**Kick-off: front-mounted landscape rake with hydraulic angling**

Landscapers with compact tractors want to comb soil and gravel, spread it and roll the stones aside without leaving the seat. We will build a rake that the tractor pushes, about 300 a year. It is a mid-price product: cost matters, but so does a long life.

We are an implement maker that can machine, form, cut, weld and paint steel. Foundries, forges, moulders, spring makers, heat treaters and hydraulics dealers supply us.

**The tractor gives us**
- A floating front lift with a 1 inch cross bar, 280 mm above ground at work. Its latches grip two 16 mm pins, 48 mm ahead of the bar and level with it, standing 25 mm out from faces 400 mm apart. Its arms push up on flat seats 30 mm above the bar's axis, about 230 mm ahead of it.
- Two ISO 7241-A 1/4 inch sockets at 100 bar, about 465 mm behind the bar and 150 mm above it at work. The centred valve traps the oil.
- Steered wheels: keep moving parts 450 mm ahead of the bar.

**Targets**
- Clear the full 1.2 m width of the tractor's wheels at every angle; catch stones of 20 mm and up.
- Angle at least 20° each way, against 1 kN at either end of the row. A full swing takes 1.5 to 3 s.
- Follow ground that slopes 10° sideways either way; hang level when raised.
- Working height adjustable by hand over 45 mm, in steps of 15 mm or less; tine pitch trimmed 2° each way.
- Bear 3 kN of soil drag over the row, 300 N on one tine without a set, and 1 kN on each ground support. Supports must follow turns.
- Travel raised over rough ground, with jolts of 0.5 g.
- At most 150 kg; pass a 1.8 m gate with the row straight.
- Live outdoors in rain and mud, without road salt.

The designer's answer:

I start with the row, because everything else carries it. Stones of 20 mm must not slip through, so the gaps have to be smaller. Flat tines 25 mm wide at 40 mm pitch leave 15 mm. At full angle the row covers less ground and its tips shift sideways, so 1.2 m of wheel width needs well over 1.2 m of rake. Forty-one tines measure 40 × 40 + 25 = 1,625 mm. With 38, one side would reach only about 555 mm from the centre at full angle and 10° of side tilt together, and 600 is needed.

One tine takes 300 N at its tip, about 390 mm below its root: 117 N·m. A 25 × 8 mm section has a modulus of 267 mm³, so it sees 440 MPa. Round 10 mm rod would see about 1,190 MPa, and the same gaps would take some 65 rods. I choose 42CrMo4 flat bar, formed soft in one large radius, then oil-quenched and tempered to about 44 HRC. Even if the whole moment reached the bolt hole, where 14 mm of width is left, the stress would be 785 MPa, below yield.

Each tine is clamped by one M10 bolt between a drilled steel angle and a 3 mm strip, so a broken one can be changed. One bolt would let a tine turn, so tabs along both edges of the strip stand between the tines, 26 mm apart for a 25 mm tine. Angle and strip are S355. The angle bolts to a 50 × 50 × 5 mm frame tube.

## Letting the row follow the ground

A plain upright hinge would give the angling, but on a 10° side slope one end of the row would stand 280 mm off the ground. I use a greasable ball instead, on an M24 bolt. A ball also lets the frame pitch, and 3 kN at the tips, 475 mm below it, tries to tip the frame with 1.4 kN·m. A top link 263 mm above the ball holds that with 5.4 kN. The link's front ball stands directly over the pivot ball, so angling doesn't change the pitch. The link is a turnbuckle with right- and left-hand M20 threads and a jam nut, which gives the pitch trim.

The link pulls on a 50 × 50 × 4 mm mast at the front and a 40 × 40 × 4 mm post at the rear. The mast's foot sees at most 5.4 kN × 285 mm / 9,800 mm³ = 157 MPa. The rear post standing alone would reach about 227 MPa, too near the 235 MPa yield of S235. A web plate to a shorter front post props it and brings that down to 128 MPa.

Raised, the ball would let the row flop sideways. Two channels lie against the sides of the posts, held by four springs on two long bolts, and a sleeve under the mast's link joint hangs between their free ends. When the mast leans, the sleeve pushes one channel out against the springs. I estimate that the raised row leans with up to 49 N·m at full angle, and a 0.5 g jolt makes that 74 N·m. Springs of 3.8 mm wire, fitted with 315 N, would hold only a little over 50 N·m before a channel lifts. Each spring is therefore 4.25 mm wire, 49.5 N/mm, fitted 10 mm short of its free length: 495 N, which holds about 79 N·m. Turned guides inside the springs are 44.7 mm long. The front two meet the channels before the coils close and are the tilt stop. There a front spring carries 49.5 × 25.3 = 1,250 N and its wire sees about 880 MPa, roughly half the strength of hard-drawn spring wire.

## Angling from the seat

A cylinder on the right acts on the frame 178 mm out from the centre. With 150 mm of stroke it swings the row 25.5° each way, and its ends of stroke are the stops. The smallest lever is about 144 mm, fully extended. An end load of 1 kN needs 813 N·m. A 32 mm bore with a 20 mm rod pulls 4.9 kN, or 706 N·m: not enough. A 40 mm bore pulls 9.4 kN, or 1,350 N·m. Restrictor elbows with 1.2 mm orifices slow the swing whatever the tractor's pump delivers.

## Wheels ahead, not behind

Skids would plough the soil and scuff in turns. Wheels behind the row would leave tracks in finished ground. So two casters run ahead, 320 mm over the tyre with 62 mm of trail, and swivel all round clear of the row. Each fork is one 8 mm laser-cut blank with four bends, welded to a 25 mm spindle in flanged bronze bushes. Four 12.7 mm spacers move from above the sleeve to below it once a linch pin is pulled, so the height has five positions over 50.8 mm. The arm is 40 mm box in a 50 mm socket, held by a clevis pin. With 1 kN at the wheel it sees 77 MPa at the socket's mouth.

## Reaching the lift

The steered wheels decide the length: the ball stands about 1,007 mm ahead of the lift bar. Two forked 12 mm arms take the bar and carry the latch pins, and a 60 mm cross tube joins them. From there an 80 × 50 × 6 mm beam rises at 21.5° to the arms and ends in a short nose parallel with them, with a flat brace on each side. If I place the whole 139.7 kg 800 mm ahead of the cross tube, the beam sees 1,096 N·m / 20,200 mm³ = 54 MPa for each g.

At 300 a year I avoid castings and dies. Frames are sawn box section and laser-cut S235 plate, MIG-welded in fixtures and painted. That asks for plain mitres, holes clear of bends and room for the torch. Spindles, sleeves, axles, guides and the link barrel are turned from bar or tube. Wheels, cylinder, hoses, couplers, ball ends, bushes and fasteners are bought.

The weldments are painted first. The tine row is bolted up on the bench and then to the frame tube, with the caster brackets. Frame and hitch join at the ball; then come top link, cylinder, hoses and centring springs, and last the casters.

## Check against the brief

- **Wheel width:** met. On even ground the row reaches at least 689 mm to each side of the centre at full angle; 600 is needed. At full angle and 10° of side tilt together the tips swing sideways under the ball, but the 60 mm that 41 tines add at each end keep the short side wide enough: 555 + 60 × cos 25.5° = 609 mm.
- **Stones:** met, 15 mm gaps.
- **Angle and end load:** met, 25.5° and 1,350 N·m, where 1 kN needs 813 N·m. If the row jams at full pressure, though, the bent cylinder lug's foot reaches about 260 MPa at its surface and may take a slight set. That stays open: the lug needs thicker plate or a gusset, sized for the relief valves' opening pressure.
- **Swing time:** to be tested; I estimate 2 s.
- **Side slope:** met by a little on paper, to be measured on the first painted rake. The stop is at 10.4° with the link as set, and lower with the link at its shortest, because the sleeve then sits nearer the posts. Guides of 45.3 mm would stop the row at 9.7° there; those of 44.7 mm give 9.7° × 15.3 / 14.7 = 10.1°. If the measured stop falls short of 10°, the guides must be shortened. Whether the row follows the slope against its stiff springs must be tested.
- **Level when raised:** to be tested, at rest and in jolts. At full angle a 0.5 g jolt raises the lean to about 49 × 1.5 = 74 N·m. That takes 315 × 74 / 50 = 466 N from each spring, and they are fitted with 495 N. The 49 N·m is my estimate and must be measured before the springs are ordered.
- **Height and trim:** met, 50.8 mm in 12.7 mm steps by hand; 4.2° and 3.2°.
- **Soil drag, tine and wheel loads:** met by the workings above. The wheels are rated at 130 kg.
- **Turns:** met with the casters ahead. An arm also fits its socket from behind, but there the inner wheel can hit a hitch arm at full angle, and even with the row straight it stands only about 346 mm ahead of the lift bar, where 450 mm must stay clear. Before release the socket needs a stop across its rear mouth.
- **Jolts:** to be tested. With the rake's own weight, a 0.5 g jolt makes 1.5 g, or about 81 MPa in the beam. The weld of beam to cross tube is the place to watch.
- **Mass and gate:** met, 139.7 kg; 1,640 mm over the row, and 1,590 mm over the casters when they are turned sideways.
- **Clear space for the wheels:** met, about 460 mm at worst.
- **Lift and couplers:** met: 26 mm forks for the 25.4 mm bar, 16 mm pins 48 mm ahead of it and 25 mm out from faces 400 mm apart, seats 30 mm above its axis, and ISO 7241-A 1/4 in plugs.
- **Weather:** paint, zinc and grease points; to be tested.
- **Cost:** not costed; parts and hours must be priced before release.
- **Long life:** not shown. The welds need a fatigue sum, first at the mast's foot with its 157 MPa, and tine wear a field test.

Three more weak spots remain, and all are still open. There is no crossover relief valve, so more than about 3.0 kN at the row's end can take the trapped oil past the cylinder's 180 bar. A burst could hurt someone: each cylinder port needs a relief valve opening between 100 and 180 bar, with the restrictor on its tractor side. Where the full bore's surplus oil goes must be worked out with the dealer. The model that follows still lacks these valves, and that holds up its release. The hoses bend to about R100, which must be checked against the supplier's limit, and their run eased if that is larger. The tine bolts clamp over paint and need retightening after the first hours; whether masking the clamped faces cures that must be tried.

design.py (build123d, millimetres) builds the pieces and their assembly, and ends with product, the parts list, where each made piece names the folder of its shop programs. Its other words: bodies: what moves as one, the first standing still; joins: how the copies of a body hold; joints: a tree, each at 0 in the pose drawn; after: joints that move first; holds_by: the pair that keeps a setting, or hand, or load; stops: copies that meet at the end of a range; loops: pins that close a linkage; couples: gears, screws, belts and cables; followers: pushed along until they touch; springs: their two ends; cables: drawn only; order: each copy with the way it comes from, and how far; show: about six seconds of the product at work; stands: false if it is held, hung or bolted down; mounted: what a wall, door or bench holds; slack: loose by nature, but captive; pushed: stays until it is moved on; part_of: the larger machine; digs: goes into the ground; carries: the load of its use; yearly: how many are made in a year; spec: the ratings, loads, sizes and flows of such a product; turn: leaves its place by turning. Part 1 of 2:

FILE: design.py
"""Front-mounted landscape rake with hydraulic angling. It travels toward -x; its right side is +y."""
from math import asin, atan2, cos, degrees, hypot, radians, sin, sqrt, tan

from build123d import *


# Stock and holes
PLATE, HEAVY, THICK = 6, 8, 12
TUBE, SMALL, WALL, CORNER = 50, 40, 4, 6  # box sections
M6_HOLE, M10_HOLE, M12_HOLE, M16_HOLE, M24_HOLE = 6.6, 11, 13, 16.5, 24.5
LUG_NOSE, LUG_CORNER, LUG_BEND = 20, 10, 10  # from an M16 hole to the end of its lug; radii
BALL_PLAY = 1  # a ball floats between its lugs on the bolt's plain shank; the lock nut is only snug

# Rake frame
WIDTH, FRAME_Z, FRAME_WALL = 1640, 430, 5
FRAME_TOP = FRAME_Z + TUBE / 2
MAST_H = 297
PIVOT_X, PIVOT_NOSE = 75, 30
BALL_D, BALL_W, SOCKET_D, SOCKET_W = 52, 42, 70, 24  # weld-on pivot ball
PIVOT_Z = FRAME_TOP + BALL_PLAY + BALL_W / 2
STIFF_L, STIFF_FLAT, STIFF_DEEP, STIFF_END = 570, 80, 98, 20
SIGN_FOOT, SIGN_TOP, SIGN_H = 200, 140, 130  # front plate
RAM_X, RAM_Y = 56, 178  # the rod's bolt: the stroke swings the rake 25.5 degrees each way
RAM_LUG_W, RAM_LUG_BACK = 80, 60

# Tine row
TINES, PITCH = 41, 40
TINE_W, TINE_T, TINE_ROOT, TINE_R, TINE_BEND, TINE_TIP = 25, 8, 197, 156, 120, 181
TINE_Y = [PITCH * (k - (TINES - 1) / 2) for k in range(TINES)]
MOUNT_W, MOUNT_H, MOUNT_T = 65, 50, 6
MOUNT_Z = FRAME_Z - TUBE / 2 - MOUNT_T
TINE_X = -(TUBE + MOUNT_W) / 2  # the row of tine bolts
HOLDER_T, HOLDER_W, HOLDER_BEND, TAB_W, TAB_H = 3, 73, 6, 14, 16
HOLDER_FLAT = HOLDER_W - 2 * (HOLDER_T + HOLDER_BEND + 1.5)
HOLDER_Z = MOUNT_Z - TINE_T - HOLDER_T
TINE_HOLE_AT = HOLDER_W / 2
FLANGE_NUT_H, FLANGE_NUT_HEX = 11.4, 9.6  # DIN 6927 M10: it locks in the crown above its hexagon
TINE_BOLT_L, MOUNT_BOLT_L = 35, 75  # their tips stand more than two pitches out of that crown

# Casters
CASTER_Y, BOLT_STEP = 572, 114
MOUNT_BOLTS = [-CASTER_Y, -2 * BOLT_STEP, 0, 2 * BOLT_STEP, CASTER_Y]
BRACKET_BOLTS = [s * CASTER_Y + k * BOLT_STEP for s in (-1, 1) for k in (-1, 1)]
BRACKET_W, BRACKET_LOW, BRACKET_END, BRACKET_ARCH = 270, 17, 37, 26
BRACKET_PLAY = 2  # over tube and angle, for paint and rolling tolerance; the bolts spring the plates' wings in
BRACKET_X = (-TUBE / 2 - MOUNT_T - PLATE, TUBE / 2 + BRACKET_PLAY)
SOCKET_L, SOCKET_X, SOCKET_Z = 260, -MOUNT_T / 2, FRAME_TOP + TUBE / 2
ARM_REACH, ARM_TAIL, ARM_COPE = 517, 125, 13  # from the pin to the spindle and to the arm's end; from the spindle to the horns
PIN_HOLE = 12.5
SLEEVE_D, SLEEVE_L, NIPPLE_D = 45, 145, 6
BUSH_BORE, BUSH_D, BUSH_L, BUSH_FLANGE, BUSH_T, BUSH_PRESS, BUSH_LEAD = 25, 32, 25, 39, 3.5, 0.05, 0.5
GUSSET, GUSSET_TOE = 65, 5
SPACER_T, SPACER_BORE, SPACERS = 12.7, 25.5, 4
SLEEVE_ROOM, END_FLOAT = SLEEVE_L + 2 * BUSH_T, 1  # between the spacers; under the linch pin
SPINDLE_D, SPINDLE_FOOT, LINCH_HOLE, LINCH_END = 24.95, 16, 6.5, 10
LINCH_D, LINCH_L, LINCH_HEAD, LINCH_TALL, LINCH_RING, LINCH_WIRE = 6, 42, 10.5, 9, 48, 3.4
LINCH_Z = SPACERS * SPACER_T + SLEEVE_ROOM + LINCH_HEAD / 2 + END_FLOAT  # above the crown
CROWN_Z, CROWN_L, CROWN_W, FORK_IN, FORK_BEND, FORK_CRANK = 352, 90, 90, 140, 10, 45
LEG_FRONT, LEG_SLANT, LEG_TIP, LEG_TOE, TRAIL, CROWN_HOLE = -28, 20, 20, 14, 62, 25
SLEEVE_Z = CROWN_Z + SPACER_T + BUSH_T
TYRE_D, TYRE_W, BEAD_D, RIM_D, RIM_W, HUB_L, HUB_BORE = 320, 120, 152, 182, 88, 132, 20
GROOVES, SIDE_RIB, VALVE_R, DISH_Z = (8, 24, 40, 55), 97, 57, 20  # the grooves and the sidewall's rib in degrees round the section
AXLE_DROP = CROWN_Z - TYRE_D / 2
AXLE_D, AXLE_TAP, AXLE_CORE, AXLE_THREAD, AXLE_DRILLED = 19.95, 12, 10.2, 28, 34
AXLE_L = FORK_IN - 1  # it slips in between the legs, and its bolts spring them in
SWIVEL = (6, 15)

# Hitch frame: x runs back from the pivot ball, z up from it
HITCH_PITCH = 4
TONGUE_FROM, TONGUE_TO, TONGUE_T = 10, 135, 10  # under the nose beam
BEAM_W, BEAM_Z, NOSE_X, KNEE_X, SLOPE = 80, 30, 66, 267, 21.5
BEAM_WALL = 6  # of both beams and the cross tube, whose welds carry the raised rake
BEAM_TOP = BEAM_Z + TUBE / 2
CROSS, CROSS_X, CROSS_Z = 60, 650, -124
BEAM_L = (CROSS_X - KNEE_X) / cos(radians(SLOPE))
HITCH_IN, HITCH_L = 376, 400
FORK_BAR, FORK_DEEP, FORK_MOUTH = 26, 32, 44  # takes the lift's 1 in bar
LATCH_D, LATCH_L, LATCH_SUNK, LATCH_HOLE, LATCH_X = 16, 25, 8, 16.5, 320  # a pin in each arm for the lift's latches, plug-welded from inside
TIE_W, TIE_X = 60, 170
CORNER_L, CORNER_W, CORNER_TOE, CORNER_X = 220, 120, 12, 30  # the lift's arms bear under these plates
BRACE_H, BRACE_AT, BRACE_ANGLE, BRACE_Z = 35, 185, 32, 5
FRONT_POST_X, REAR_POST_X, FRONT_POST_TOP, REAR_POST_TOP = 95, 365, 220, 282
DRAIN_D, DRAIN_AT, CAP_LAND = 6, 8, 3  # above a post's foot; round the front cap, for a weld that stays clear of the channels
REAR_POST_FOOT = BEAM_Z + TUBE / 2 / cos(radians(SLOPE)) - (REAR_POST_X - KNEE_X) * tan(radians(SLOPE))
WEB_H, WEB_Y, WEB_HOLES = 77, 14, [(-78, -15), (38, 2)]
BASE_X, BASE_Y, BASE_Z, CLEVIS_BACK, CLEVIS_H, CLEVIS_TOE = 345, 115, 0, 40, 54, 50  # the cylinder's clevis
CLAMP_X, CLAMP_Y = 60, 45  # on the corner plate
CLAMP_L, CLAMP_W, CLAMP_H, CLAMP_T, CLAMP_BEND = 46, 20, 15, 3, 3

# Centring device
CHANNEL_W, CHANNEL_H, CHANNEL_T, CHANNEL_L, CHANNEL_Z, CHANNEL_MITRE = 40, 25, 5, 417, 206, 30
CHANNEL_HOLE, CHANNEL_LEAD = 14.5, 1  # the front hole lies this far ahead of its bolt, the rear one a quarter as far, and they leave room to swing
SPRING_D, SPRING_WIRE, SPRING_COILS, SPRING_FREE, SPRING_L = 25.5, 4.25, 7, 70, 60  # 495 N of preload hold the raised rake level at full angle, in jolts too
GUIDE_FLANGE, GUIDE_T, GUIDE_BORE, GUIDE_D, GUIDE_L = 28, 2.5, 12.5, 16, 44.7
SPRING_Y = SMALL / 2 + CHANNEL_T
ROLLER_D, ROLLER_L = 38, 86  # the sleeve between the channels

# Top link
LINK_X, LINK_BALL_D, LINK_BALL_W, EYE_WALL, EYE_W, STUD_D, STUD_L = 312, 34, 24, 5, 14, 20, 110
STUD_THREAD, STUD_PITCH, STUD_CORE, STUD_COLLAR = 62.5, 2.5, 17.5, 23  # M20, right and left hand, up to a collar
BARREL_L, BARREL_D, BARREL_END_D, BARREL_END, BARREL_TAPER, BARREL_THREAD, BARREL_DRILLED = 196, 34, 26, 23, 32, 55, 64
HANDLE_D, HANDLE_L, HANDLE_HEAD, HANDLE_HEAD_T, HANDLE_HOLE, HANDLE_LEAN = 8, 78, 12, 2, 8.5, 62

# Cylinder and hoses
RAM_BORE, RAM_ROD, RAM_TUBE, RAM_CLOSED, RAM_STROKE, RAM_BALL_D, RAM_BALL_W = 40, 20, 50, 290, 150, 39, 30
RAM_NECK, RAM_BASE, RAM_PISTON, RAM_GLAND = 32, 8, 25, 37
RAM_FRONT = RAM_NECK + RAM_BASE + RAM_PISTON + RAM_STROKE + RAM_GLAND
PORTS, PORT_Z, PORT_D = (RAM_NECK + 16, RAM_FRONT - RAM_GLAND), 35, 10.3  # 1/8 NPT
ELBOW_Z, ELBOW_L, FLARE_D = 14, 28, 14.3  # 9/16-18 flare, SAE J514
ORIFICE, ELBOW_TURNS = 1.2, (-15, 10)  # the orifices slow a full swing to 2 s; the hoses pass above the base bolt, and bend no tighter than R100
HOSE_D, HOSE_END_L = 13, 42
CYLINDER_LUG = (RAM_LUG_BACK, BALL_PLAY + RAM_BALL_W + HEAVY, RAM_LUG_W / 2, RAM_LUG_W / 2)
CLEVIS_ANGLE = (CLEVIS_BACK + HEAVY, CLEVIS_H, BASE_Y - BEAM_W / 2, LUG_NOSE, CLEVIS_TOE)

UP, DOWN = (Align.CENTER, Align.CENTER, Align.MIN), (Align.CENTER, Align.CENTER, Align.MAX)
FROM_X = (Align.MIN, Align.CENTER)


# Shared shapes
def box_section(w, h, wall=WALL):
    with BuildSketch() as section:
        RectangleRounded(w, h, CORNER)
        if wall < CORNER:
            RectangleRounded(w - 2 * wall, h - 2 * wall, CORNER - wall, mode=Mode.SUBTRACT)
        else:  # a heavy section is drawn with sharp inside corners
            Rectangle(w - 2 * wall, h - 2 * wall, mode=Mode.SUBTRACT)
    return section.sketch


def plate(length, width, t, corner=0):
    with BuildPart() as part:
        with BuildSketch():
            RectangleRounded(length, width, corner) if corner else Rectangle(length, width)
        extrude(amount=t)
    return part.part


def lug(root, width, t, hole=M16_HOLE, nose=LUG_NOSE, corner=0):
    """A plate with its hole at the origin and its welded end at x = -root."""
    with BuildPart() as part:
        with BuildSketch() as outline:
            with Locations((-root, 0)):
                Rectangle(root + nose, width, align=FROM_X)
            fillet(outline.vertices().group_by(Axis.X)[-1], LUG_NOSE - 2)
            if corner:
                fillet(outline.vertices().group_by(Axis.X)[0], corner)
            Circle(hole / 2, mode=Mode.SUBTRACT)
        extrude(amount=t)
    return part.part


def bent_strip(points, t, radius):
    """The section of bent sheet; its outside runs clockwise through the points."""
    with BuildSketch() as section:
        with BuildLine():
            outside = FilletPolyline(*points, radius=radius + t)
            offset(outside, t, side=Side.RIGHT)
        make_face()
    return section.sketch


def ring(outer, bore, length, edge=0):
    with BuildPart() as part:
        Cylinder(outer / 2, length, align=UP)
        if edge:
            chamfer(part.edges().filter_by(GeomType.CIRCLE), edge)
        Hole(bore / 2)
    return part.part


# Rake frame
def make_frame_tube():
    with BuildPart() as tube:
        with BuildSketch(Plane.YZ):
            add(box_section(TUBE, TUBE, FRAME_WALL))
        extrude(amount=WIDTH / 2, both=True)
        with Locations(*[(x, 0) for x in MOUNT_BOLTS + BRACKET_BOLTS]):
            Hole(M10_HOLE / 2)
    return tube.part


def make_mast():
    with BuildPart() as mast:
        with BuildSketch():
            add(box_section(TUBE, TUBE))
        extrude(amount=MAST_H)
    return mast.part


def make_mast_cap():
    return lug(PIVOT_X + TUBE / 2, TUBE, PLATE, corner=CORNER)


def make_mast_lug():
    return lug(PIVOT_X - TUBE / 2, SMALL, PLATE)


def make_pivot_lug():
    return lug(PIVOT_X - TUBE / 2, TUBE, HEAVY, M24_HOLE, PIVOT_NOSE)


def make_stiffener():
    with BuildPart() as part:
        with BuildSketch() as outline:
            half = [(0, STIFF_L / 2), (STIFF_END, STIFF_L / 2), (STIFF_DEEP, STIFF_FLAT / 2)]
            Polygon(*[(x, -y) for x, y in half], *half[::-1], align=None)
            fillet([v for v in outline.vertices() if v.X > 0], 10)
            with Locations((PIVOT_X - TUBE / 2, 0)):
                Circle(M24_HOLE / 2, mode=Mode.SUBTRACT)
            with Locations((RAM_X - TUBE / 2, RAM_Y)):
                Circle(M16_HOLE / 2, mode=Mode.SUBTRACT)
        extrude(amount=HEAVY)
    return part.part


def make_front_plate():
    with BuildPart() as part:
        with BuildSketch() as outline:
            Polygon((-SIGN_FOOT / 2, 0), (SIGN_FOOT / 2, 0), (SIGN_TOP / 2, SIGN_H), (-SIGN_TOP / 2, SIGN_H), align=None)
            fillet(outline.vertices().group_by(Axis.Y)[-1], 15)
        extrude(amount=PLATE)
    return part.part


def lug_outline(root, left, right, toe):
    """With its hole at the origin; a toe spreads the load along the welded left edge."""
    with BuildSketch() as outline:
        with Locations((-root, -right)):
            Rectangle(root + LUG_NOSE, left + right, align=Align.MIN)
        fillet(outline.vertices().group_by(Axis.X)[-1], LUG_CORNER)
        if toe:
            Polygon((0, left - toe), (LUG_NOSE, left - toe), (LUG_NOSE + toe, left - GUSSET_TOE), (LUG_NOSE + toe, left), (0, left), align=None)
        Circle(M16_HOLE / 2, mode=Mode.SUBTRACT)
    return outline.sketch


def bent_lug(back, height, left, right, toe=0):
    """A bent plate: its top face is z = 0, its hole at the origin, its leg hangs at x = -back."""
    with BuildPart() as part:
        with BuildSketch(Plane.XZ.offset(-left)):
            add(bent_strip([(-back, -height), (-back, 0), (LUG_NOSE + toe, 0)], HEAVY, LUG_BEND))
        extrude(amount=left + right)
        with BuildSketch():
            add(lug_outline(back, left, right, toe))
        extrude(amount=-height, mode=Mode.INTERSECT)
    return part.part


def make_cylinder_lug():
    return bent_lug(*CYLINDER_LUG)


# Tine row
def make_tine():
    with BuildPart() as tine:
        with BuildLine(Plane.XZ) as path:
            Line((0, 0), (TINE_ROOT, 0))
            JernArc((TINE_ROOT, 0), (1, 0), TINE_R, -TINE_BEND)
            PolarLine((TINE_ROOT + TINE_R * sin(radians(TINE_BEND)), TINE_R * (cos(radians(TINE_BEND)) - 1)), TINE_TIP, -TINE_BEND)
        with BuildSketch(Plane.YZ):
            Rectangle(TINE_W, TINE_T)
        sweep(path=path.line)
        with Locations((TINE_HOLE_AT, 0)):
            Cylinder(M10_HOLE / 2, TINE_T, mode=Mode.SUBTRACT)
    return tine.part


def make_tine_mount():
    with BuildPart() as angle:
        with BuildSketch(Plane.YZ):
            Rectangle(MOUNT_W, MOUNT_T, align=Align.MIN)
            Rectangle(MOUNT_T, MOUNT_H, align=Align.MIN)
        extrude(amount=WIDTH / 2, both=True)
        with Locations(*[(x, MOUNT_W / 2) for x in TINE_Y]):
            Hole(M10_HOLE / 2)
        with Locations(*[Pos(x, 0, FRAME_Z - MOUNT_Z) * Rot(90, 0, 0) for x in MOUNT_BOLTS + BRACKET_BOLTS]):
            Hole(M10_HOLE / 2)
    return angle.part


def make_tine_holder():
    with BuildPart() as tabs:  # one pair; they stand between the tines
        with BuildSketch(Plane.YZ):
            add(bent_strip([(HOLDER_W / 2, TAB_H), (HOLDER_W / 2, 0), (-HOLDER_W / 2, 0), (-HOLDER_W / 2, TAB_H)], HOLDER_T, HOLDER_BEND))
        extrude(amount=TAB_W / 2, both=True)
    with BuildPart() as holder:
        Box(WIDTH, HOLDER_FLAT, HOLDER_T, align=UP)
        with GridLocations(PITCH, 0, TINES - 1, 1):
            add(tabs.part)
        with GridLocations(PITCH, 0, TINES, 1):
            Hole(M10_HOLE / 2)
    return holder.part


# Casters
def make_arm_socket():
    with BuildPart() as tube:
        with BuildSketch(Plane.YZ):
            add(box_section(TUBE, TUBE))
        extrude(amount=SOCKET_L / 2, both=True)
        Hole(PIN_HOLE / 2)
    return tube.part


def make_bracket_plate():
    top, shoulder = SOCKET_Z + TUBE / 2 - CORNER - FRAME_Z, TUBE / 2 + PLATE
    with BuildPart() as part:
        with BuildSketch() as outline:
            half = [(BRACKET_W / 2, -BRACKET_LOW), (BRACKET_W / 2, BRACKET_END - BRACKET_LOW), (shoulder, top)]
            Polygon(*half, *[(-x, y) for x, y in half[::-1]], align=None)
            fillet([v for v in outline.vertices() if v.Y < top - 1], 5)
            with Locations((0, SOCKET_Z - FRAME_Z + CORNER)):
                RectangleRounded(TUBE + 0.4, TUBE + 2 * CORNER, CORNER / 2, mode=Mode.SUBTRACT)  # seat of the socket
            with Locations((0, -BRACKET_LOW)):
                SlotCenterToCenter(2 * BRACKET_LOW, BRACKET_ARCH, rotation=90, mode=Mode.SUBTRACT)  # clears the mount's bolt
            with GridLocations(2 * BOLT_STEP, 0, 2, 1):
                Circle(M10_HOLE / 2, mode=Mode.SUBTRACT)
        extrude(amount=PLATE)
    return part.part


def make_caster_arm():
    with BuildPart() as arm:
        with BuildSketch(Plane.YZ.offset(ARM_COPE)):
            add(box_section(SMALL, SMALL))
        extrude(amount=ARM_REACH + ARM_TAIL - ARM_COPE)
        Hole(SLEEVE_D / 2)  # coped to the sleeve
        with Locations(Pos(ARM_REACH, 0, 0) * Rot(90, 0, 0)):
            Hole(PIN_HOLE / 2)
    return arm.part


def make_caster_sleeve():
    with BuildPart() as sleeve:
        add(ring(SLEEVE_D, BUSH_D, SLEEVE_L, 1))  # reamed H7 for the bushes
        chamfer([e for e in sleeve.edges().filter_by(GeomType.CIRCLE) if e.radius < BUSH_D / 2 + 1], BUSH_LEAD)
        with Locations(Pos(-SLEEVE_D / 2, 0, SLEEVE_L / 2) * Rot(0, -90, 0)):
            Hole(NIPPLE_D / 2, SLEEVE_D / 2)  # tapped for the grease nipple
    return sleeve.part


def make_arm_gusset():
    with BuildPart() as part:
        with BuildSketch():
            Polygon((0, PLATE), (PLATE, 0), (GUSSET, 0), (GUSSET, GUSSET_TOE), (GUSSET_TOE, GUSSET), (0, GUSSET), align=None)
        extrude(amount=PLATE)
    return part.part


def make_spindle():
    with BuildPart() as spindle:
        Cylinder(SPINDLE_D / 2, LINCH_Z + LINCH_END, align=UP)
        Cylinder(SPINDLE_D / 2, SPINDLE_FOOT, align=DOWN)  # through the crown and welded under it
        chamfer([spindle.edges().sort_by(Axis.Z)[k] for k in (0, -1)], 1)
        with Locations(Pos(0, 0, LINCH_Z) * Rot(0, 90, 0)):
            Hole(LINCH_HOLE / 2)
    return spindle.part


FORK_OUT = FORK_IN / 2 + HEAVY
FORK_KNEE = (FORK_OUT - CROWN_W / 2) * tan(radians(FORK_CRANK))  # below the crown
FORK_SETBACK = (FORK_BEND + HEAVY) * tan(radians(FORK_CRANK / 2))  # from a corner to the start of its bend
SHOULDER_L = FORK_KNEE / sin(radians(FORK_CRANK))


def leg_outline():
    """A fork leg seen from the side, from the front of its knee round the axle to the back."""
    top, slant = -FORK_KNEE - FORK_SETBACK, radians(LEG_SLANT)
    down, across, axle = Vector(sin(slant), -cos(slant)), Vector(cos(slant), sin(slant)), Vector(TRAIL, -AXLE_DROP)
    half = (CROWN_L / 2 - LEG_FRONT) / 2
    toe = [axle - across * half, axle + down * LEG_TIP - across * LEG_TOE / 2, axle + down * LEG_TIP + across * LEG_TOE / 2, axle + across * half]
    return [(LEG_FRONT, top), *[(p.X, p.Y) for p in toe], (CROWN_L / 2, top)]


def make_fork():
    leg, low = leg_outline(), -AXLE_DROP - 2 * LEG_TIP
    with BuildPart() as fork:
        with BuildSketch(Plane.YZ):
            half = [(CROWN_W / 2, 0), (FORK_OUT, -FORK_KNEE), (FORK_OUT, low)]
            add(bent_strip([(-y, z) for y, z in half[::-1]] + half, HEAVY, FORK_BEND))
        extrude(amount=2 * TRAIL, both=True)
        with BuildSketch(Plane.XZ):
            Polygon((-CROWN_L / 2, 0), (-CROWN_L / 2, leg[0][1]), *leg, (CROWN_L / 2, 0), align=None)
            with Locations((TRAIL, -AXLE_DROP)):
                Circle(M12_HOLE / 2, mode=Mode.SUBTRACT)
        extrude(amount=FORK_OUT, both=True, mode=Mode.INTERSECT)
        with BuildSketch(Plane(Pos(0, CROWN_W / 2) * Rot(-FORK_CRANK, 0, 0))):  # the shoulders taper
            Polygon((-CROWN_L / 2, FORK_SETBACK), (LEG_FRONT, SHOULDER_L - FORK_SETBACK), (LEG_FRONT, 2 * SHOULDER_L), (-CROWN_L / 2, 2 * SHOULDER_L), align=None)
        taper = extrude(amount=-3 * HEAVY, mode=Mode.SUBTRACT)
        mirror(taper, Plane.XZ, mode=Mode.SUBTRACT)
        Hole(CROWN_HOLE / 2)
    return fork.part


def make_axle():
    with BuildPart() as axle:
        Cylinder(AXLE_D / 2, AXLE_L)
        chamfer(axle.edges().filter_by(GeomType.CIRCLE), 0.5)
        with Locations(Pos(0, 0, AXLE_L / 2), Rot(180, 0, 0) * Pos(0, 0, AXLE_L / 2)):
            Cylinder(AXLE_TAP / 2, AXLE_THREAD, align=DOWN, mode=Mode.SUBTRACT)
            Cylinder(AXLE_CORE / 2, AXLE_DRILLED, align=DOWN, mode=Mode.SUBTRACT)
    return axle.part


def make_height_spacer():
    return ring(SLEEVE_D, SPACER_BORE, SPACER_T, 0.5)

# Hitch frame
def make_tongue():
    with BuildPart() as part:
        with BuildSketch() as outline:
            with Locations((TONGUE_FROM, 0)):
                Rectangle(TONGUE_TO - TONGUE_FROM, BEAM_W, align=FROM_X)
            fillet(outline.vertices().group_by(Axis.X)[-1], 10)
            Circle(SOCKET_D / 2, mode=Mode.SUBTRACT)
        extrude(amount=TONGUE_T)
    return part.part


def mitred_box(w, h, wall, length, start, end):
    """Box section along x from 0 to length; the tops of its ends lean toward +x by these angles."""
    with BuildPart() as tube:
        with BuildSketch(Plane.YZ.offset(-h)):
            add(box_section(w, h, wall))
        extrude(amount=length + 2 * h)
        split(bisect_by=Plane.YZ.rotated((0, start, 0)), keep=Keep.TOP)
        split(bisect_by=Plane((length, 0, 0), z_dir=(cos(radians(end)), 0, -sin(radians(end)))), keep=Keep.BOTTOM)
    return tube.part


def make_nose_beam():
    return mitred_box(BEAM_W, TUBE, BEAM_WALL, KNEE_X - NOSE_X, 0, SLOPE / 2)


def make_rising_beam():
    return mitred_box(BEAM_W, TUBE, BEAM_WALL, BEAM_L, -SLOPE / 2, -SLOPE)

def make_nose_cap():
    return plate(TUBE, BEAM_W, PLATE, CORNER)


def make_cross_tube():
    return mitred_box(CROSS, CROSS, BEAM_WALL, HITCH_IN, 0, 0)


def make_cross_bar():
    return plate(TIE_W, HITCH_IN, HEAVY)


def make_hitch_arm():
    seat = HITCH_L - FORK_DEEP
    with BuildPart() as part:
        with BuildSketch() as outline:
            Rectangle(HITCH_L, CROSS, align=FROM_X)
            fillet(outline.vertices(), 3)
            with Locations((seat, 0)):
                Circle(FORK_BAR / 2, mode=Mode.SUBTRACT)
            half = [(seat, FORK_BAR / 2), (seat + FORK_BAR / 2, FORK_BAR / 2), (HITCH_L, FORK_MOUTH / 2)]
            Polygon(*[(x, -y) for x, y in half], *half[::-1], align=None, mode=Mode.SUBTRACT)
            with Locations((LATCH_X, 0)):
                Circle(LATCH_HOLE / 2, mode=Mode.SUBTRACT)
        extrude(amount=THICK)
    return part.part


def make_latch_pin():
    with BuildPart() as pin:
        Cylinder(LATCH_D / 2, LATCH_SUNK + LATCH_L, align=UP)
        chamfer(pin.edges().sort_by(Axis.Z)[-1], 1.5)
    return pin.part


def make_corner_plate():
    with BuildPart() as part:
        with BuildSketch() as outline:
            Polygon((0, 0), (CORNER_L, 0), (CORNER_L, CORNER_TOE), (CORNER_X, CORNER_W), (0, CORNER_W), align=None)
            fillet(outline.vertices(), 3)
        extrude(amount=PLATE)
    return part.part


def make_clamp_plate():
    with BuildPart() as part:  # the right corner plate carries the hose clamp
        add(make_corner_plate())
        with Locations((CLAMP_X, CLAMP_Y)):
            Hole(M6_HOLE / 2)
    return part.part


def brace_place(side):
    """On the rising beam's side, fanning out toward the cross tube."""
    return Pos(BRACE_AT, side * BEAM_W / 2, BRACE_Z) * Rot(0, 0, side * BRACE_ANGLE)


def brace_ends(side):
    """The beam's side and the cross tube's front, as the brace sees them; both face the brace."""
    beam_side = Plane((0, side * BEAM_W / 2, 0), z_dir=(0, side, 0))
    tube_front = Plane((BEAM_L, 0, 0), z_dir=(-cos(radians(SLOPE)), 0, -sin(radians(SLOPE))))
    return [Plane(brace_place(side).inverse() * face.location) for face in (beam_side, tube_front)]


def brace(side):
    with BuildPart() as bar:
        Box(2 * BEAM_L, THICK, BRACE_H)
        for face in brace_ends(side):
            split(bisect_by=face, keep=Keep.TOP)
    return bar.part


def make_left_brace():
    return brace(-1)


def make_right_brace():
    return brace(1)


def post(foot, top, mitre):
    with BuildPart() as part:
        add(mitred_box(SMALL, SMALL, WALL, top - foot, mitre, 0))
        with Locations(Pos(CHANNEL_Z - foot, 0, 0) * Rot(90, 0, 0)):
            Hole(M12_HOLE / 2)
        with Locations(Pos(DRAIN_AT, 0, 0) * Rot(90, 0, 0)):
            Hole(DRAIN_D / 2)
    return part.part


def make_front_post():
    return post(BEAM_TOP, FRONT_POST_TOP, 0)


def make_rear_post():
    return post(REAR_POST_FOOT, REAR_POST_TOP, SLOPE)


def make_front_post_cap():
    return plate(SMALL - 2 * CAP_LAND, SMALL - 2 * CAP_LAND, PLATE, CORNER - CAP_LAND)


def make_rear_post_cap():
    return lug(REAR_POST_X + SMALL / 2 - LINK_X, SMALL, PLATE, corner=CORNER)


def make_post_lug():
    return lug(REAR_POST_X - SMALL / 2 - LINK_X, SMALL, PLATE)


def make_web_plate():
    with BuildPart() as part:
        add(plate(REAR_POST_X - FRONT_POST_X - SMALL, WEB_H, PLATE))
        with Locations(*WEB_HOLES):
            Hole(M6_HOLE / 2)
    return part.part


def make_clevis_angle():
    return bent_lug(*CLEVIS_ANGLE)


def make_clevis_plate():
    with BuildPart() as part:
        with BuildSketch():
            add(lug_outline(CLEVIS_BACK, BASE_Y - BEAM_W / 2, LUG_NOSE, 0))
        extrude(amount=HEAVY)
    return part.part


def make_hose_clamp():
    with BuildPart() as clamp:
        with BuildSketch(Plane.YZ):
            add(bent_strip([(-CLAMP_L / 2, -CLAMP_H), (-CLAMP_L / 2, 0), (CLAMP_L / 2, 0), (CLAMP_L / 2, -CLAMP_H)], CLAMP_T, CLAMP_BEND))
        extrude(amount=CLAMP_W / 2, both=True)
        Hole(M6_HOLE / 2)
    return clamp.part


# Centring device and top link
CHANNEL_HOLES = [(SMALL / 2 + CHANNEL_LEAD / 4, M12_HOLE), (SMALL / 2 + REAR_POST_X - FRONT_POST_X + CHANNEL_LEAD, CHANNEL_HOLE)]


def make_channel():
    with BuildPart() as channel:
        with BuildSketch(Plane.YZ):
            Rectangle(CHANNEL_W, CHANNEL_H, align=(Align.CENTER, Align.MIN))
            with Locations((0, CHANNEL_T)):
                Rectangle(CHANNEL_W - 2 * CHANNEL_T, CHANNEL_H, align=(Align.CENTER, Align.MIN), mode=Mode.SUBTRACT)
        extrude(amount=CHANNEL_L)
        split(bisect_by=Plane(Pos(CHANNEL_L, 0, 0) * Rot(0, 90 - CHANNEL_MITRE, 0)), keep=Keep.BOTTOM)  # room for the mast
        for x, d in CHANNEL_HOLES:
            with Locations((x, 0)):
                Hole(d / 2)
    return channel.part


def make_spring():
    return ring(SPRING_D, SPRING_D - 2 * SPRING_WIRE, SPRING_L)


def make_spring_guide():
    with BuildPart() as guide:  # seats and centres a spring; it meets the channel, and so ends the lean, before the coils close
        Cylinder(GUIDE_FLANGE / 2, GUIDE_T, align=DOWN)
        Cylinder(GUIDE_D / 2, GUIDE_L, align=UP)
        Hole(GUIDE_BORE / 2)
    return guide.part


def make_centring_sleeve():
    return ring(ROLLER_D, M16_HOLE, ROLLER_L, 1)


def make_link_barrel():
    end = BARREL_L / 2
    with BuildPart() as barrel:
        with BuildSketch(Plane.XZ):
            half = [(BARREL_D / 2, end - BARREL_END - BARREL_TAPER), (BARREL_END_D / 2, end - BARREL_END), (BARREL_END_D / 2, end), (0, end)]
            Polygon(*[(r, -z) for r, z in half[::-1]], *half, align=None)
        revolve(axis=Axis.Z)
        with Locations(Pos(0, 0, end), Rot(180, 0, 0) * Pos(0, 0, end)):
            Cylinder(STUD_D / 2, BARREL_THREAD, align=DOWN, mode=Mode.SUBTRACT)
            Cylinder(STUD_CORE / 2, BARREL_DRILLED, align=DOWN, mode=Mode.SUBTRACT)
        with Locations(Rot(0, 90, 0)):
            Hole(HANDLE_HOLE / 2)
    return barrel.part


def make_link_handle():
    with BuildPart() as handle:  # slides in the barrel between its two upset heads
        Cylinder(HANDLE_D / 2, HANDLE_L, align=UP)
        with Locations((0, 0, -HANDLE_HEAD_T), (0, 0, HANDLE_L)):
            Cylinder(HANDLE_HEAD / 2, HANDLE_HEAD_T, align=UP)
    return handle.part


# Bought parts
HEX = {6: (10, 4, 5.2), 10: (16, 6.4, 8.4), 12: (18, 7.5, 10.8), 16: (24, 10, 14.8), 20: (30, 12.5, 18), 24: (36, 15, 21.5)}  # flats, head, nut
HEAVY_FLATS = {16: 27, 24: 41}  # DIN 6914
LOCK_D, LOCK_T, WASHER_T, EYE_WASHER_T, JAM_T = 21.1, 2.5, 2.5, 3, 10


def hexagon(flats, height):
    with BuildPart() as part:
        with BuildSketch():
            RegularPolygon(flats / 2, 6, major_radius=False)
        extrude(amount=height)
        Cone(flats / 2 + 1.7 * height, flats / 2 - 0.2, height, align=UP, mode=Mode.INTERSECT)
    return part.part


def make_bolt(d, length, heavy=False):
    with BuildPart() as bolt:
        Cylinder(d / 2, length, align=DOWN)
        chamfer(bolt.edges().sort_by(Axis.Z)[0], 0.6)
        add(hexagon(HEAVY_FLATS[d] if heavy else HEX[d][0], HEX[d][1]))
    return bolt.part


def make_nut(d, height=None, insert=False):
    flats, height = HEX[d][0], height or HEX[d][2]
    with BuildPart() as nut:
        add(hexagon(flats, height))
        if insert:
            with Locations((0, 0, height)):
                Cone(0.47 * flats, 0.4 * flats, 0.3 * d, align=UP)
        Hole(d / 2)
    return nut.part


def make_flange_nut():
    with BuildPart() as nut:
        add(hexagon(15, FLANGE_NUT_HEX))
        with Locations((0, 0, FLANGE_NUT_HEX)):
            Cone(7, 6, FLANGE_NUT_H - FLANGE_NUT_HEX, align=UP)
        Cylinder(10.9, 1.5, align=UP)
        with Locations((0, 0, 1.5)):
            Cone(10.9, 7.4, 1.5, align=UP)
        Hole(5)
    return nut.part


def make_lock_washer(d):
    with BuildPart() as washer:
        add(ring(LOCK_D, d + 0.2, LOCK_T))
        with Locations(Pos(LOCK_D / 2, 0, LOCK_T / 2) * Rot(30, 0, 0)):
            Box(d, 0.7, d, mode=Mode.SUBTRACT)
    return washer.part


def make_bush():
    with BuildPart() as bush:
        Cylinder((BUSH_D + BUSH_PRESS) / 2, BUSH_L - BUSH_T, align=DOWN)
        Cylinder(BUSH_FLANGE / 2, BUSH_T, align=UP)
        Hole(BUSH_BORE / 2)
    return bush.part


def make_grease_nipple():
    with BuildPart() as nipple:
        with BuildSketch(Plane.XZ):
            Polygon((0, -5.5), (3, -5.5), (3, 3), (2.45, 4.4), (2.45, 5.8), (3.25, 6.8), (3.25, 7.9), (1.6, 10.5), (0, 10.5), align=None)
        revolve(axis=Axis.Z)
        with BuildSketch():
            RegularPolygon(3.5, 6, major_radius=False, rotation=30)
        extrude(amount=3)
        with Locations((0, 0, 3)):
            Cylinder(1.25, 8.5, align=DOWN, mode=Mode.SUBTRACT)
    return nipple.part


CLEVIS_PIN_D, CLEVIS_PIN_L, CLIP_AT, CLIP_WIRE, CLIP_L = 12, 60, 54.5, 2.5, 45


def make_clevis_pin():
    with BuildPart() as pin:
        Cylinder(CLEVIS_PIN_D / 2, CLEVIS_PIN_L, align=DOWN)
        Cylinder(10, 4, align=UP)
        chamfer([pin.edges().sort_by(Axis.Z)[k] for k in (0, -1)], 1.5)
        with Locations(Pos(0, 0, -CLIP_AT) * Rot(0, 90, 0)):
            Hole(1.6)
    return pin.part


def make_hairpin_clip():
    grip, loop, bend, y = (CLEVIS_PIN_D + CLIP_WIRE) / 2 + 0.05, 2.4 * CLIP_WIRE, 2 * CLIP_WIRE, 3.2 * CLIP_WIRE
    x = sqrt((grip + bend) ** 2 - y ** 2)
    back = -x - sqrt((bend + loop) ** 2 - (y - loop) ** 2)
    f, g, tip = loop / (loop + bend), grip / (grip + bend), CLIP_L + back - loop - CLIP_WIRE / 2
    with BuildPart() as clip:
        with BuildLine() as wire:
            last = Line((tip, 0), (back, 0))
            for point in ((back - f * (x + back), loop + f * (y - loop)), (-g * x, g * y), (g * x, g * y), (x + 0.77 * bend, y - 0.64 * bend)):
                last = TangentArc(last @ 1, point, tangent=last % 1)
        with BuildSketch(Plane.YZ.offset(tip)):
            Circle(CLIP_WIRE / 2)
        sweep(path=wire.line)
    return clip.part


def make_linch_pin():
    with BuildPart() as pin:
        Cylinder(LINCH_HEAD / 2, LINCH_TALL, align=UP)
        fillet(pin.edges().sort_by(Axis.Z)[-1], LINCH_HEAD / 4)
        Cylinder(LINCH_D / 2, LINCH_L, align=DOWN)
        chamfer(pin.edges().sort_by(Axis.Z)[0], 1.5)
        with Locations(Pos(0, 0, LINCH_TALL / 2) * Rot(0, 90, 0)):
            Hole(LINCH_WIRE / 2 + 0.15)  # the ring's ends turn in this
    return pin.part


def make_linch_ring():
    r, out = (LINCH_RING - LINCH_WIRE) / 2, (LINCH_HEAD + LINCH_WIRE) / 2
    reach = r + sqrt(r ** 2 - out ** 2)
    with BuildPart() as part:
        with BuildLine(Plane.XZ) as path:
            Line((0.5, 0), (out, 0))
            ThreePointArc((out, 0), (0, -reach), (-out, 0))
            Line((-out, 0), (-0.5, 0))
            fillet([v for v in path.vertices() if abs(v.X) > 1], 1.5 * LINCH_WIRE)
        with BuildSketch(Plane.YZ.offset(0.5)):
            Circle(LINCH_WIRE / 2)
        sweep(path=path.wires()[0])
    return Rot(degrees(asin((LINCH_D + LINCH_WIRE + 0.1) / 2 / reach)), 0, 0) * part.part  # shut, it rests on the pin


def make_tyre():
    tall, middle = (TYRE_D - BEAD_D) / 4, (TYRE_D + BEAD_D) / 4
    with BuildPart() as tyre:
        with BuildSketch(Plane.XZ):
            with Locations((middle, 0)):
                Ellipse(tall, TYRE_W / 2)
            Rectangle(RIM_D, TYRE_W, mode=Mode.SUBTRACT)
            with Locations((BEAD_D / 2, 0)):
                Rectangle((RIM_D - BEAD_D) / 2, RIM_W, align=FROM_X)  # beads
            with Locations((middle, 0)):
                Ellipse(tall - 8, TYRE_W / 2 - 8, mode=Mode.SUBTRACT)
                with Locations(*[(tall * cos(radians(a)), s * TYRE_W / 2 * sin(radians(a))) for a in GROOVES for s in (-1, 1)]):
                    Circle(2.5, mode=Mode.SUBTRACT)
                with Locations(*[(tall * cos(radians(SIDE_RIB)), s * TYRE_W / 2 * sin(radians(SIDE_RIB))) for s in (-1, 1)]):
                    Circle(1.5)
        revolve(axis=Axis.Z)
    return tyre.part


def make_rim():
    bead, edge = BEAD_D / 2, RIM_W / 2
    with BuildPart() as rim:
        with BuildSketch(Plane.XZ) as section:
            half = [(bead, edge), (RIM_D / 2, edge), (RIM_D / 2, edge + 5), (bead - 2, edge + 3), (bead - 8, DISH_Z), (22, DISH_Z), (22, HUB_L / 2), (HUB_BORE / 2, HUB_L / 2)]
            Polygon(*half, *[(r, -z) for r, z in half[::-1]], align=None)
            fillet([v for v in section.vertices() if 21 < v.X < bead - 1 and abs(v.Y) < HUB_L / 2 - 1], 6)
        revolve(axis=Axis.Z)
    return rim.part


def make_tyre_valve():
    with BuildPart() as valve:
        Cone(5, 4, 14, align=UP)
        Cylinder(4, 30, align=UP)
    return valve.part


def make_ball(d, width, bore):
    with BuildPart() as ball:
        Sphere(d / 2)
        Box(d, d, width, mode=Mode.INTERSECT)
        Hole(bore / 2)
    return ball.part


def eye(outer, width, ball):
    with BuildPart() as part:
        Cylinder(outer / 2, width)
        fillet(part.edges().filter_by(GeomType.CIRCLE), width / 5)
        Sphere(ball / 2 + 0.05, mode=Mode.SUBTRACT)
    return part.part


def make_ball_socket():
    with BuildPart() as socket:
        add(eye(SOCKET_D, SOCKET_W, BALL_D))
        with Locations(Pos(0, SOCKET_D / 2, 0) * Rot(-90, 0, 0)):
            Hole(NIPPLE_D / 2, SOCKET_D / 4)
    return socket.part


def ball_end(ball, shank, length):
    """An eye at the origin whose shank runs along +x."""
    rim = ball / 2 + EYE_WALL
    with BuildPart() as end:
        with BuildSketch():
            Polygon((ball / 2 + 1, 0), (length, 0), (length, shank / 2), (rim + EYE_W, shank / 2), (rim, EYE_W / 2 - 1), (ball / 2 + 1, EYE_W / 2 - 1), align=None)
        revolve(axis=Axis.X)
        add(eye(2 * rim, EYE_W, ball))
    return end.part


def make_link_end():
    with BuildPart() as end:
        add(ball_end(LINK_BALL_D, STUD_D, STUD_L))
        with Locations(Plane.YZ.offset(STUD_L - STUD_THREAD)):
            Cone(STUD_D / 2, STUD_COLLAR / 2, STUD_D / 2, align=DOWN)
    return end.part


def make_cylinder_barrel():
    with BuildPart() as barrel:
        with Locations(Plane.YZ.offset(RAM_NECK)):
            Cylinder(RAM_TUBE / 2, RAM_FRONT - RAM_NECK, align=UP)
        chamfer(barrel.edges().filter_by(GeomType.CIRCLE), 2)
        add(ball_end(RAM_BALL_D, RAM_ROD, RAM_NECK + RAM_BASE))
        with Locations(*[(x, 0, PORT_Z) for x in PORTS]):
            Cylinder(10, PORT_Z / 2, align=DOWN)
            Cylinder(PORT_D / 2, 10, align=DOWN, mode=Mode.SUBTRACT)
            Cylinder(2, PORT_Z, align=DOWN, mode=Mode.SUBTRACT)
        with Locations(Plane.YZ.offset(RAM_NECK + RAM_BASE)):
            Cylinder(RAM_BORE / 2, RAM_PISTON + RAM_STROKE, align=UP, mode=Mode.SUBTRACT)
            Cylinder(RAM_ROD / 2 + 0.05, RAM_FRONT, align=UP, mode=Mode.SUBTRACT)
    return barrel.part


def make_cylinder_rod():
    length = RAM_CLOSED - RAM_NECK - RAM_BASE
    with BuildPart() as rod:
        add(ball_end(RAM_BALL_D, RAM_ROD, length))
        with Locations(Plane.YZ.offset(length)):
            Cylinder(RAM_BORE / 2 - 0.05, RAM_PISTON, align=DOWN)
    return rod.part


def make_elbow():
    with BuildPart() as elbow:
        Box(14, 14, ELBOW_Z + 7, align=UP)
        fillet(elbow.edges().filter_by(Axis.Z), 3)
        Cylinder(PORT_D / 2, 8, align=DOWN)
        with Locations(Pos(0, 0, ELBOW_Z) * Rot(0, 90, 0)):
            Cylinder(6, ELBOW_L, align=UP)
            with Locations((0, 0, ELBOW_L)):
                Cylinder(FLARE_D / 2, 14, align=DOWN)
            Cylinder(2, ELBOW_L, align=UP, mode=Mode.SUBTRACT)
        with Locations((0, 0, ELBOW_Z + 2)):
            Cylinder(2, ELBOW_Z + 6, align=DOWN, mode=Mode.SUBTRACT)
            Cylinder(ORIFICE / 2, 2 * ELBOW_Z, align=DOWN, mode=Mode.SUBTRACT)
    return elbow.part


def make_hose_end():
    with BuildPart() as end:  # swivel nut and crimped ferrule
        add(hexagon(17.5, 16))
        Cylinder(8.5, HOSE_END_L, align=UP)
        Cylinder(FLARE_D / 2, 10, align=UP, mode=Mode.SUBTRACT)
        Hole(2)
    return end.part


def make_coupler():
    with BuildPart() as plug:  # ferrule, nut, adapter and ISO 7241-A 1/4 in plug
        Cylinder(8.5, 60, align=UP)
        with Locations((0, 0, 26), (0, 0, 46), (0, 0, 60)):
            add(hexagon(19, 12))
        with BuildSketch(Plane.XZ):
            Polygon((0, 72), (5.7, 72), (5.7, 77), (7.1, 78.5), (7.1, 80), (5.9, 81), (5.9, 90), (0, 90), align=None)
        revolve(axis=Axis.Z)
    return plug.part


# Places
def at(place, x=0, y=0, z=0):
    return tuple((place * Pos(x, y, z)).position)


def way(place, x, y, z):
    return tuple(Vector(at(place, x, y, z)) - place.position)


def aim(start, end):
    """At start, with x toward end and z up."""
    d = end.position - start.position
    return Pos(start.position) * Rot(0, 0, degrees(atan2(d.Y, d.X))) * Rot(0, -degrees(atan2(d.Z, hypot(d.X, d.Y))), 0)


FLIP, BACK, TO_X, TO_Y, TO_NEAR = Rot(180, 0, 0), Rot(0, 0, 180), Rot(0, 90, 0), Rot(-90, 0, 0), Rot(90, 0, 0)
SIDES = (-1, 1)
PIVOT = Pos(PIVOT_X, 0, PIVOT_Z)
HITCH = PIVOT * Rot(0, HITCH_PITCH, 0)
BEAM = HITCH * Pos(KNEE_X, 0, BEAM_Z) * Rot(0, SLOPE, 0)
ARMS = HITCH * Pos(CROSS_X, 0, CROSS_Z)
CORNER_AT = ARMS * Pos(CORNER_X, (HITCH_IN + THICK) / 2, CROSS / 2 + PLATE) * FLIP
CLAMP = CORNER_AT * Pos(CLAMP_X, CLAMP_Y, -CLAMP_H) * FLIP
LINK_FRONT = Pos(PIVOT_X, 0, FRAME_TOP + MAST_H - LINK_BALL_W / 2)
LINK_REAR = HITCH * Pos(LINK_X, 0, REAR_POST_TOP - LINK_BALL_W / 2)
LINK, LINK_L = aim(LINK_FRONT, LINK_REAR), (LINK_REAR.position - LINK_FRONT.position).length
BARREL = LINK * Pos(LINK_L / 2, 0, 0) * Rot(HANDLE_LEAN, 0, 0) * TO_X
HANDLE = BARREL * Pos(-BARREL_D / 2, 0, 0) * TO_X
RAM_BASE_AT, RAM_EYE_AT = HITCH * Pos(BASE_X, BASE_Y, BASE_Z), Pos(RAM_X, RAM_Y, FRAME_TOP + BALL_PLAY + RAM_BALL_W / 2)
RAM, RAM_L = aim(RAM_BASE_AT, RAM_EYE_AT), (RAM_EYE_AT.position - RAM_BASE_AT.position).length
ELBOWS = [RAM * Pos(x, 0, PORT_Z) * Rot(0, 0, 180 + turn) for x, turn in zip(PORTS, ELBOW_TURNS)]
HOSE_ENDS = [e * Pos(ELBOW_L - 10, 0, ELBOW_Z) * TO_X for e in ELBOWS]

COUPLERS = [HITCH * Pos(1400, y, 60) * TO_X for y in (110, 150)]  # in the tractor's sockets
SPRING_BOLTS = [HITCH * Pos(x, 0, CHANNEL_Z) * TO_Y for x in (FRONT_POST_X, REAR_POST_X)]
SPRINGS = [bolt * turn * Pos(0, 0, SPRING_Y) for bolt in SPRING_BOLTS for turn in (FLIP, Pos())]
SOCKETS = [Pos(SOCKET_X, s * CASTER_Y, SOCKET_Z) for s in SIDES]
SLEEVES = [Pos(SOCKET_X - ARM_REACH, s * CASTER_Y, SLEEVE_Z) for s in SIDES]

FORKS = [Pos(SOCKET_X - ARM_REACH, s * CASTER_Y, CROWN_Z) * Rot(0, 0, turn) for s, turn in zip(SIDES, SWIVEL)]
WHEELS = [fork * Pos(TRAIL, 0, -AXLE_DROP) * TO_NEAR for fork in FORKS]
LINCHES = [fork * Pos(-SPINDLE_D / 2, 0, LINCH_Z) * Rot(0, -90, 0) * Rot(0, 0, -90) for fork in FORKS]
AXLE_ENDS = [wheel * turn * Pos(0, 0, FORK_OUT) for wheel in WHEELS for turn in (Pos(), FLIP)]
PINS = [socket * TO_NEAR * Pos(0, 0, TUBE / 2) * Rot(0, 0, -90) for socket in SOCKETS]
# Each M16 bolt: its ball, half the ball's width, the lugs' thickness, and the sleeve under them
M16_JOINTS = [(LINK_FRONT, LINK_BALL_W / 2, PLATE, ROLLER_L), (LINK_REAR, LINK_BALL_W / 2, PLATE, 0), (RAM_BASE_AT, RAM_BALL_W / 2, HEAVY, 0), (RAM_EYE_AT, RAM_BALL_W / 2, HEAVY, 0)]
M16_HEADS = [ball * Pos(0, 0, half + t) for ball, half, t, sleeve in M16_JOINTS]
M16_SEATS = [ball * Pos(0, 0, -half - BALL_PLAY - t - sleeve) * FLIP for ball, half, t, sleeve in M16_JOINTS]

if __name__ == "__main__":
    def many(piece, places):
        return [place * piece for place in places]

    assembly = Compound(children=[
        *many(make_hitch_arm(), [ARMS * Pos(0, s * (HITCH_IN + THICK) / 2 + THICK / 2, 0) * TO_NEAR for s in SIDES]),  # Hitch arm
        ARMS * Pos(CROSS / 2, -HITCH_IN / 2, 0) * Rot(0, 0, 90) * make_cross_tube(),  # Cross tube-1
        ARMS * Pos(TIE_X + TIE_W / 2, 0, -CROSS / 2 + PLATE) * make_cross_bar(),  # Cross bar-1
        ARMS * Pos(CORNER_X, -(HITCH_IN + THICK) / 2, CROSS / 2) * make_corner_plate(),  # Corner plate-1
        CORNER_AT * make_clamp_plate(),  # Clamp plate-1
        *many(make_latch_pin(), [ARMS * Pos(LATCH_X, 0, (LATCH_D - LATCH_HOLE) / 2) * turn * Pos(0, 0, HITCH_IN / 2 + THICK - LATCH_SUNK) for turn in (TO_NEAR, TO_Y)]),  # Latch pin
        BEAM * make_rising_beam(),  # Rising beam-1
        BEAM * brace_place(-1) * make_left_brace(),  # Left brace-1
        BEAM * brace_place(1) * make_right_brace(),  # Right brace-1
        HITCH * Pos(NOSE_X, 0, BEAM_Z) * make_nose_beam(),  # Nose beam-1
        HITCH * Pos(NOSE_X - PLATE, 0, BEAM_Z) * TO_X * make_nose_cap(),  # Nose cap-1
        HITCH * Pos(0, 0, BEAM_Z - TUBE / 2 - TONGUE_T) * make_tongue(),  # Tongue-1
        HITCH * make_ball_socket(),  # Ball socket-1
        PIVOT * make_ball(BALL_D, BALL_W, 24.2),  # Pivot ball-1
        HITCH * Pos(FRONT_POST_X, 0, BEAM_TOP) * Rot(0, -90, 0) * make_front_post(),  # Front post-1
        HITCH * Pos(FRONT_POST_X, 0, FRONT_POST_TOP) * make_front_post_cap(),  # Front post cap-1
        HITCH * Pos(REAR_POST_X, 0, REAR_POST_FOOT) * Rot(0, -90, 0) * make_rear_post(),  # Rear post-1
        LINK_REAR * Pos(0, 0, LINK_BALL_W / 2) * BACK * make_rear_post_cap(),  # Rear post cap-1
        LINK_REAR * Pos(0, 0, -LINK_BALL_W / 2 - BALL_PLAY - PLATE) * BACK * make_post_lug(),  # Post lug-1
        HITCH * Pos((FRONT_POST_X + REAR_POST_X) / 2, WEB_Y, BEAM_TOP + WEB_H / 2) * TO_NEAR * make_web_plate(),  # Web plate-1
        RAM_BASE_AT * Pos(0, 0, RAM_BALL_W / 2 + HEAVY) * BACK * make_clevis_angle(),  # Clevis angle-1
        RAM_BASE_AT * Pos(0, 0, -RAM_BALL_W / 2 - BALL_PLAY - HEAVY) * BACK * make_clevis_plate(),  # Clevis plate-1

        Pos(0, 0, FRAME_Z) * TO_X * Rot(0, 0, 90) * make_frame_tube(),  # Frame tube-1
        Pos(0, 0, FRAME_TOP) * make_mast(),  # Mast-1
        LINK_FRONT * Pos(0, 0, LINK_BALL_W / 2) * make_mast_cap(),  # Mast cap-1
        LINK_FRONT * Pos(0, 0, -LINK_BALL_W / 2 - BALL_PLAY - PLATE) * make_mast_lug(),  # Mast lug-1
        PIVOT * Pos(0, 0, BALL_W / 2) * make_pivot_lug(),  # Pivot lug-1
        Pos(TUBE / 2, 0, FRAME_TOP - HEAVY) * make_stiffener(),  # Stiffener-1
        Plane.YZ.location * Pos(0, FRAME_TOP, -TUBE / 2 - PLATE) * make_front_plate(),  # Front plate-1
        RAM_EYE_AT * Pos(0, 0, RAM_BALL_W / 2 + HEAVY) * make_cylinder_lug(),  # Cylinder lug-1
        PIVOT * Pos(0, 0, BALL_W / 2 + HEAVY) * make_bolt(24, 95, heavy=True),  # Pivot bolt-1
        PIVOT * Pos(0, 0, -BALL_W / 2 - BALL_PLAY - HEAVY) * FLIP * make_nut(24, insert=True),  # Pivot nut-1

        Pos(-TUBE / 2, 0, MOUNT_Z) * Rot(0, 0, 90) * make_tine_mount(),  # Tine mount-1
        Pos(TINE_X, 0, HOLDER_Z) * Rot(0, 0, 90) * make_tine_holder(),  # Tine holder-1
        *many(make_tine(), [Pos(TINE_X - TINE_HOLE_AT, y, MOUNT_Z - TINE_T / 2) for y in TINE_Y]),  # Tine
        *many(make_bolt(10, TINE_BOLT_L), [Pos(TINE_X, y, MOUNT_Z + MOUNT_T) for y in TINE_Y]),  # Tine bolt
        *many(make_bolt(10, MOUNT_BOLT_L), [Pos(-TUBE / 2 - MOUNT_T, y, FRAME_Z) * Rot(0, -90, 0) for y in MOUNT_BOLTS]),  # Mount bolt
        *many(make_bolt(10, 90), [Pos(BRACKET_X[0], y, FRAME_Z) * Rot(0, -90, 0) for y in BRACKET_BOLTS]),  # Bracket bolt
        *many(make_flange_nut(), [Pos(TINE_X, y, HOLDER_Z) * FLIP for y in TINE_Y] + [Pos(TUBE / 2, y, FRAME_Z) * TO_X for y in MOUNT_BOLTS]
              + [Pos(BRACKET_X[1] + PLATE, y, FRAME_Z) * TO_X for y in BRACKET_BOLTS]),  # Flange nut

        *many(make_arm_socket(), [socket * TO_NEAR for socket in SOCKETS]),  # Arm socket
        *many(make_bracket_plate(), [Plane.YZ.location * Pos(s * CASTER_Y, FRAME_Z, x) for s in SIDES for x in BRACKET_X]),  # Bracket plate
        *many(make_caster_arm(), [socket * Pos(-ARM_REACH, 0, 0) for socket in SOCKETS]),  # Caster arm
        *many(make_caster_sleeve(), SLEEVES),  # Caster sleeve
        *many(make_arm_gusset(), [socket * Pos(SLEEVE_D / 2 - ARM_REACH, -PLATE / 2, -SMALL / 2) * TO_Y for socket in SOCKETS]),  # Arm gusset
        *many(make_bush(), [sleeve * end for sleeve in SLEEVES for end in (FLIP, Pos(0, 0, SLEEVE_L))]),  # Bush
        *many(make_grease_nipple(), [sleeve * Pos(-SLEEVE_D / 2, 0, SLEEVE_L / 2) * Rot(0, -90, 0) for sleeve in SLEEVES] + [HITCH * Pos(0, SOCKET_D / 2, 0) * TO_Y]),  # Grease nipple
        *many(make_clevis_pin(), PINS),  # Clevis pin
        *many(ring(24, 13, WASHER_T), [pin * Pos(0, 0, -TUBE - WASHER_T) for pin in PINS]),  # Pin washer
        *many(make_hairpin_clip(), [pin * Pos(0, 0, -CLIP_AT) for pin in PINS]),  # Hairpin clip
        *many(make_fork(), FORKS),  # Fork
        *many(make_spindle(), FORKS),  # Spindle
        *many(make_height_spacer(), [fork * Pos(0, 0, k * SPACER_T + (SLEEVE_ROOM if k else 0)) for fork in FORKS for k in range(SPACERS)]),  # Height spacer
        *many(make_linch_pin(), LINCHES),  # Linch pin
        *many(make_linch_ring(), [pin * Pos(0, 0, LINCH_TALL / 2) for pin in LINCHES]),  # Linch ring
        *many(make_axle(), WHEELS),  # Axle
        *many(ring(37, 21, 3), [wheel * turn * Pos(0, 0, AXLE_L / 2 - 3) for wheel in WHEELS for turn in (Pos(), FLIP)]),  # Hub washer
        *many(make_lock_washer(12), AXLE_ENDS),  # Axle washer
        *many(make_bolt(12, 30), [end * Pos(0, 0, LOCK_T) for end in AXLE_ENDS]),  # Axle bolt
        *many(make_rim(), WHEELS),  # Rim
        *many(make_tyre(), WHEELS),  # Tyre
        *many(make_tyre_valve(), [wheel * Rot(0, 0, turn) * Pos(VALVE_R, 0, DISH_Z) for wheel, turn in zip(WHEELS, (180, 110))]),  # Tyre valve

        BARREL * make_link_barrel(),  # Link barrel-1
        HANDLE * make_link_handle(),  # Link handle-1
        LINK * make_link_end(),  # Front link end-1
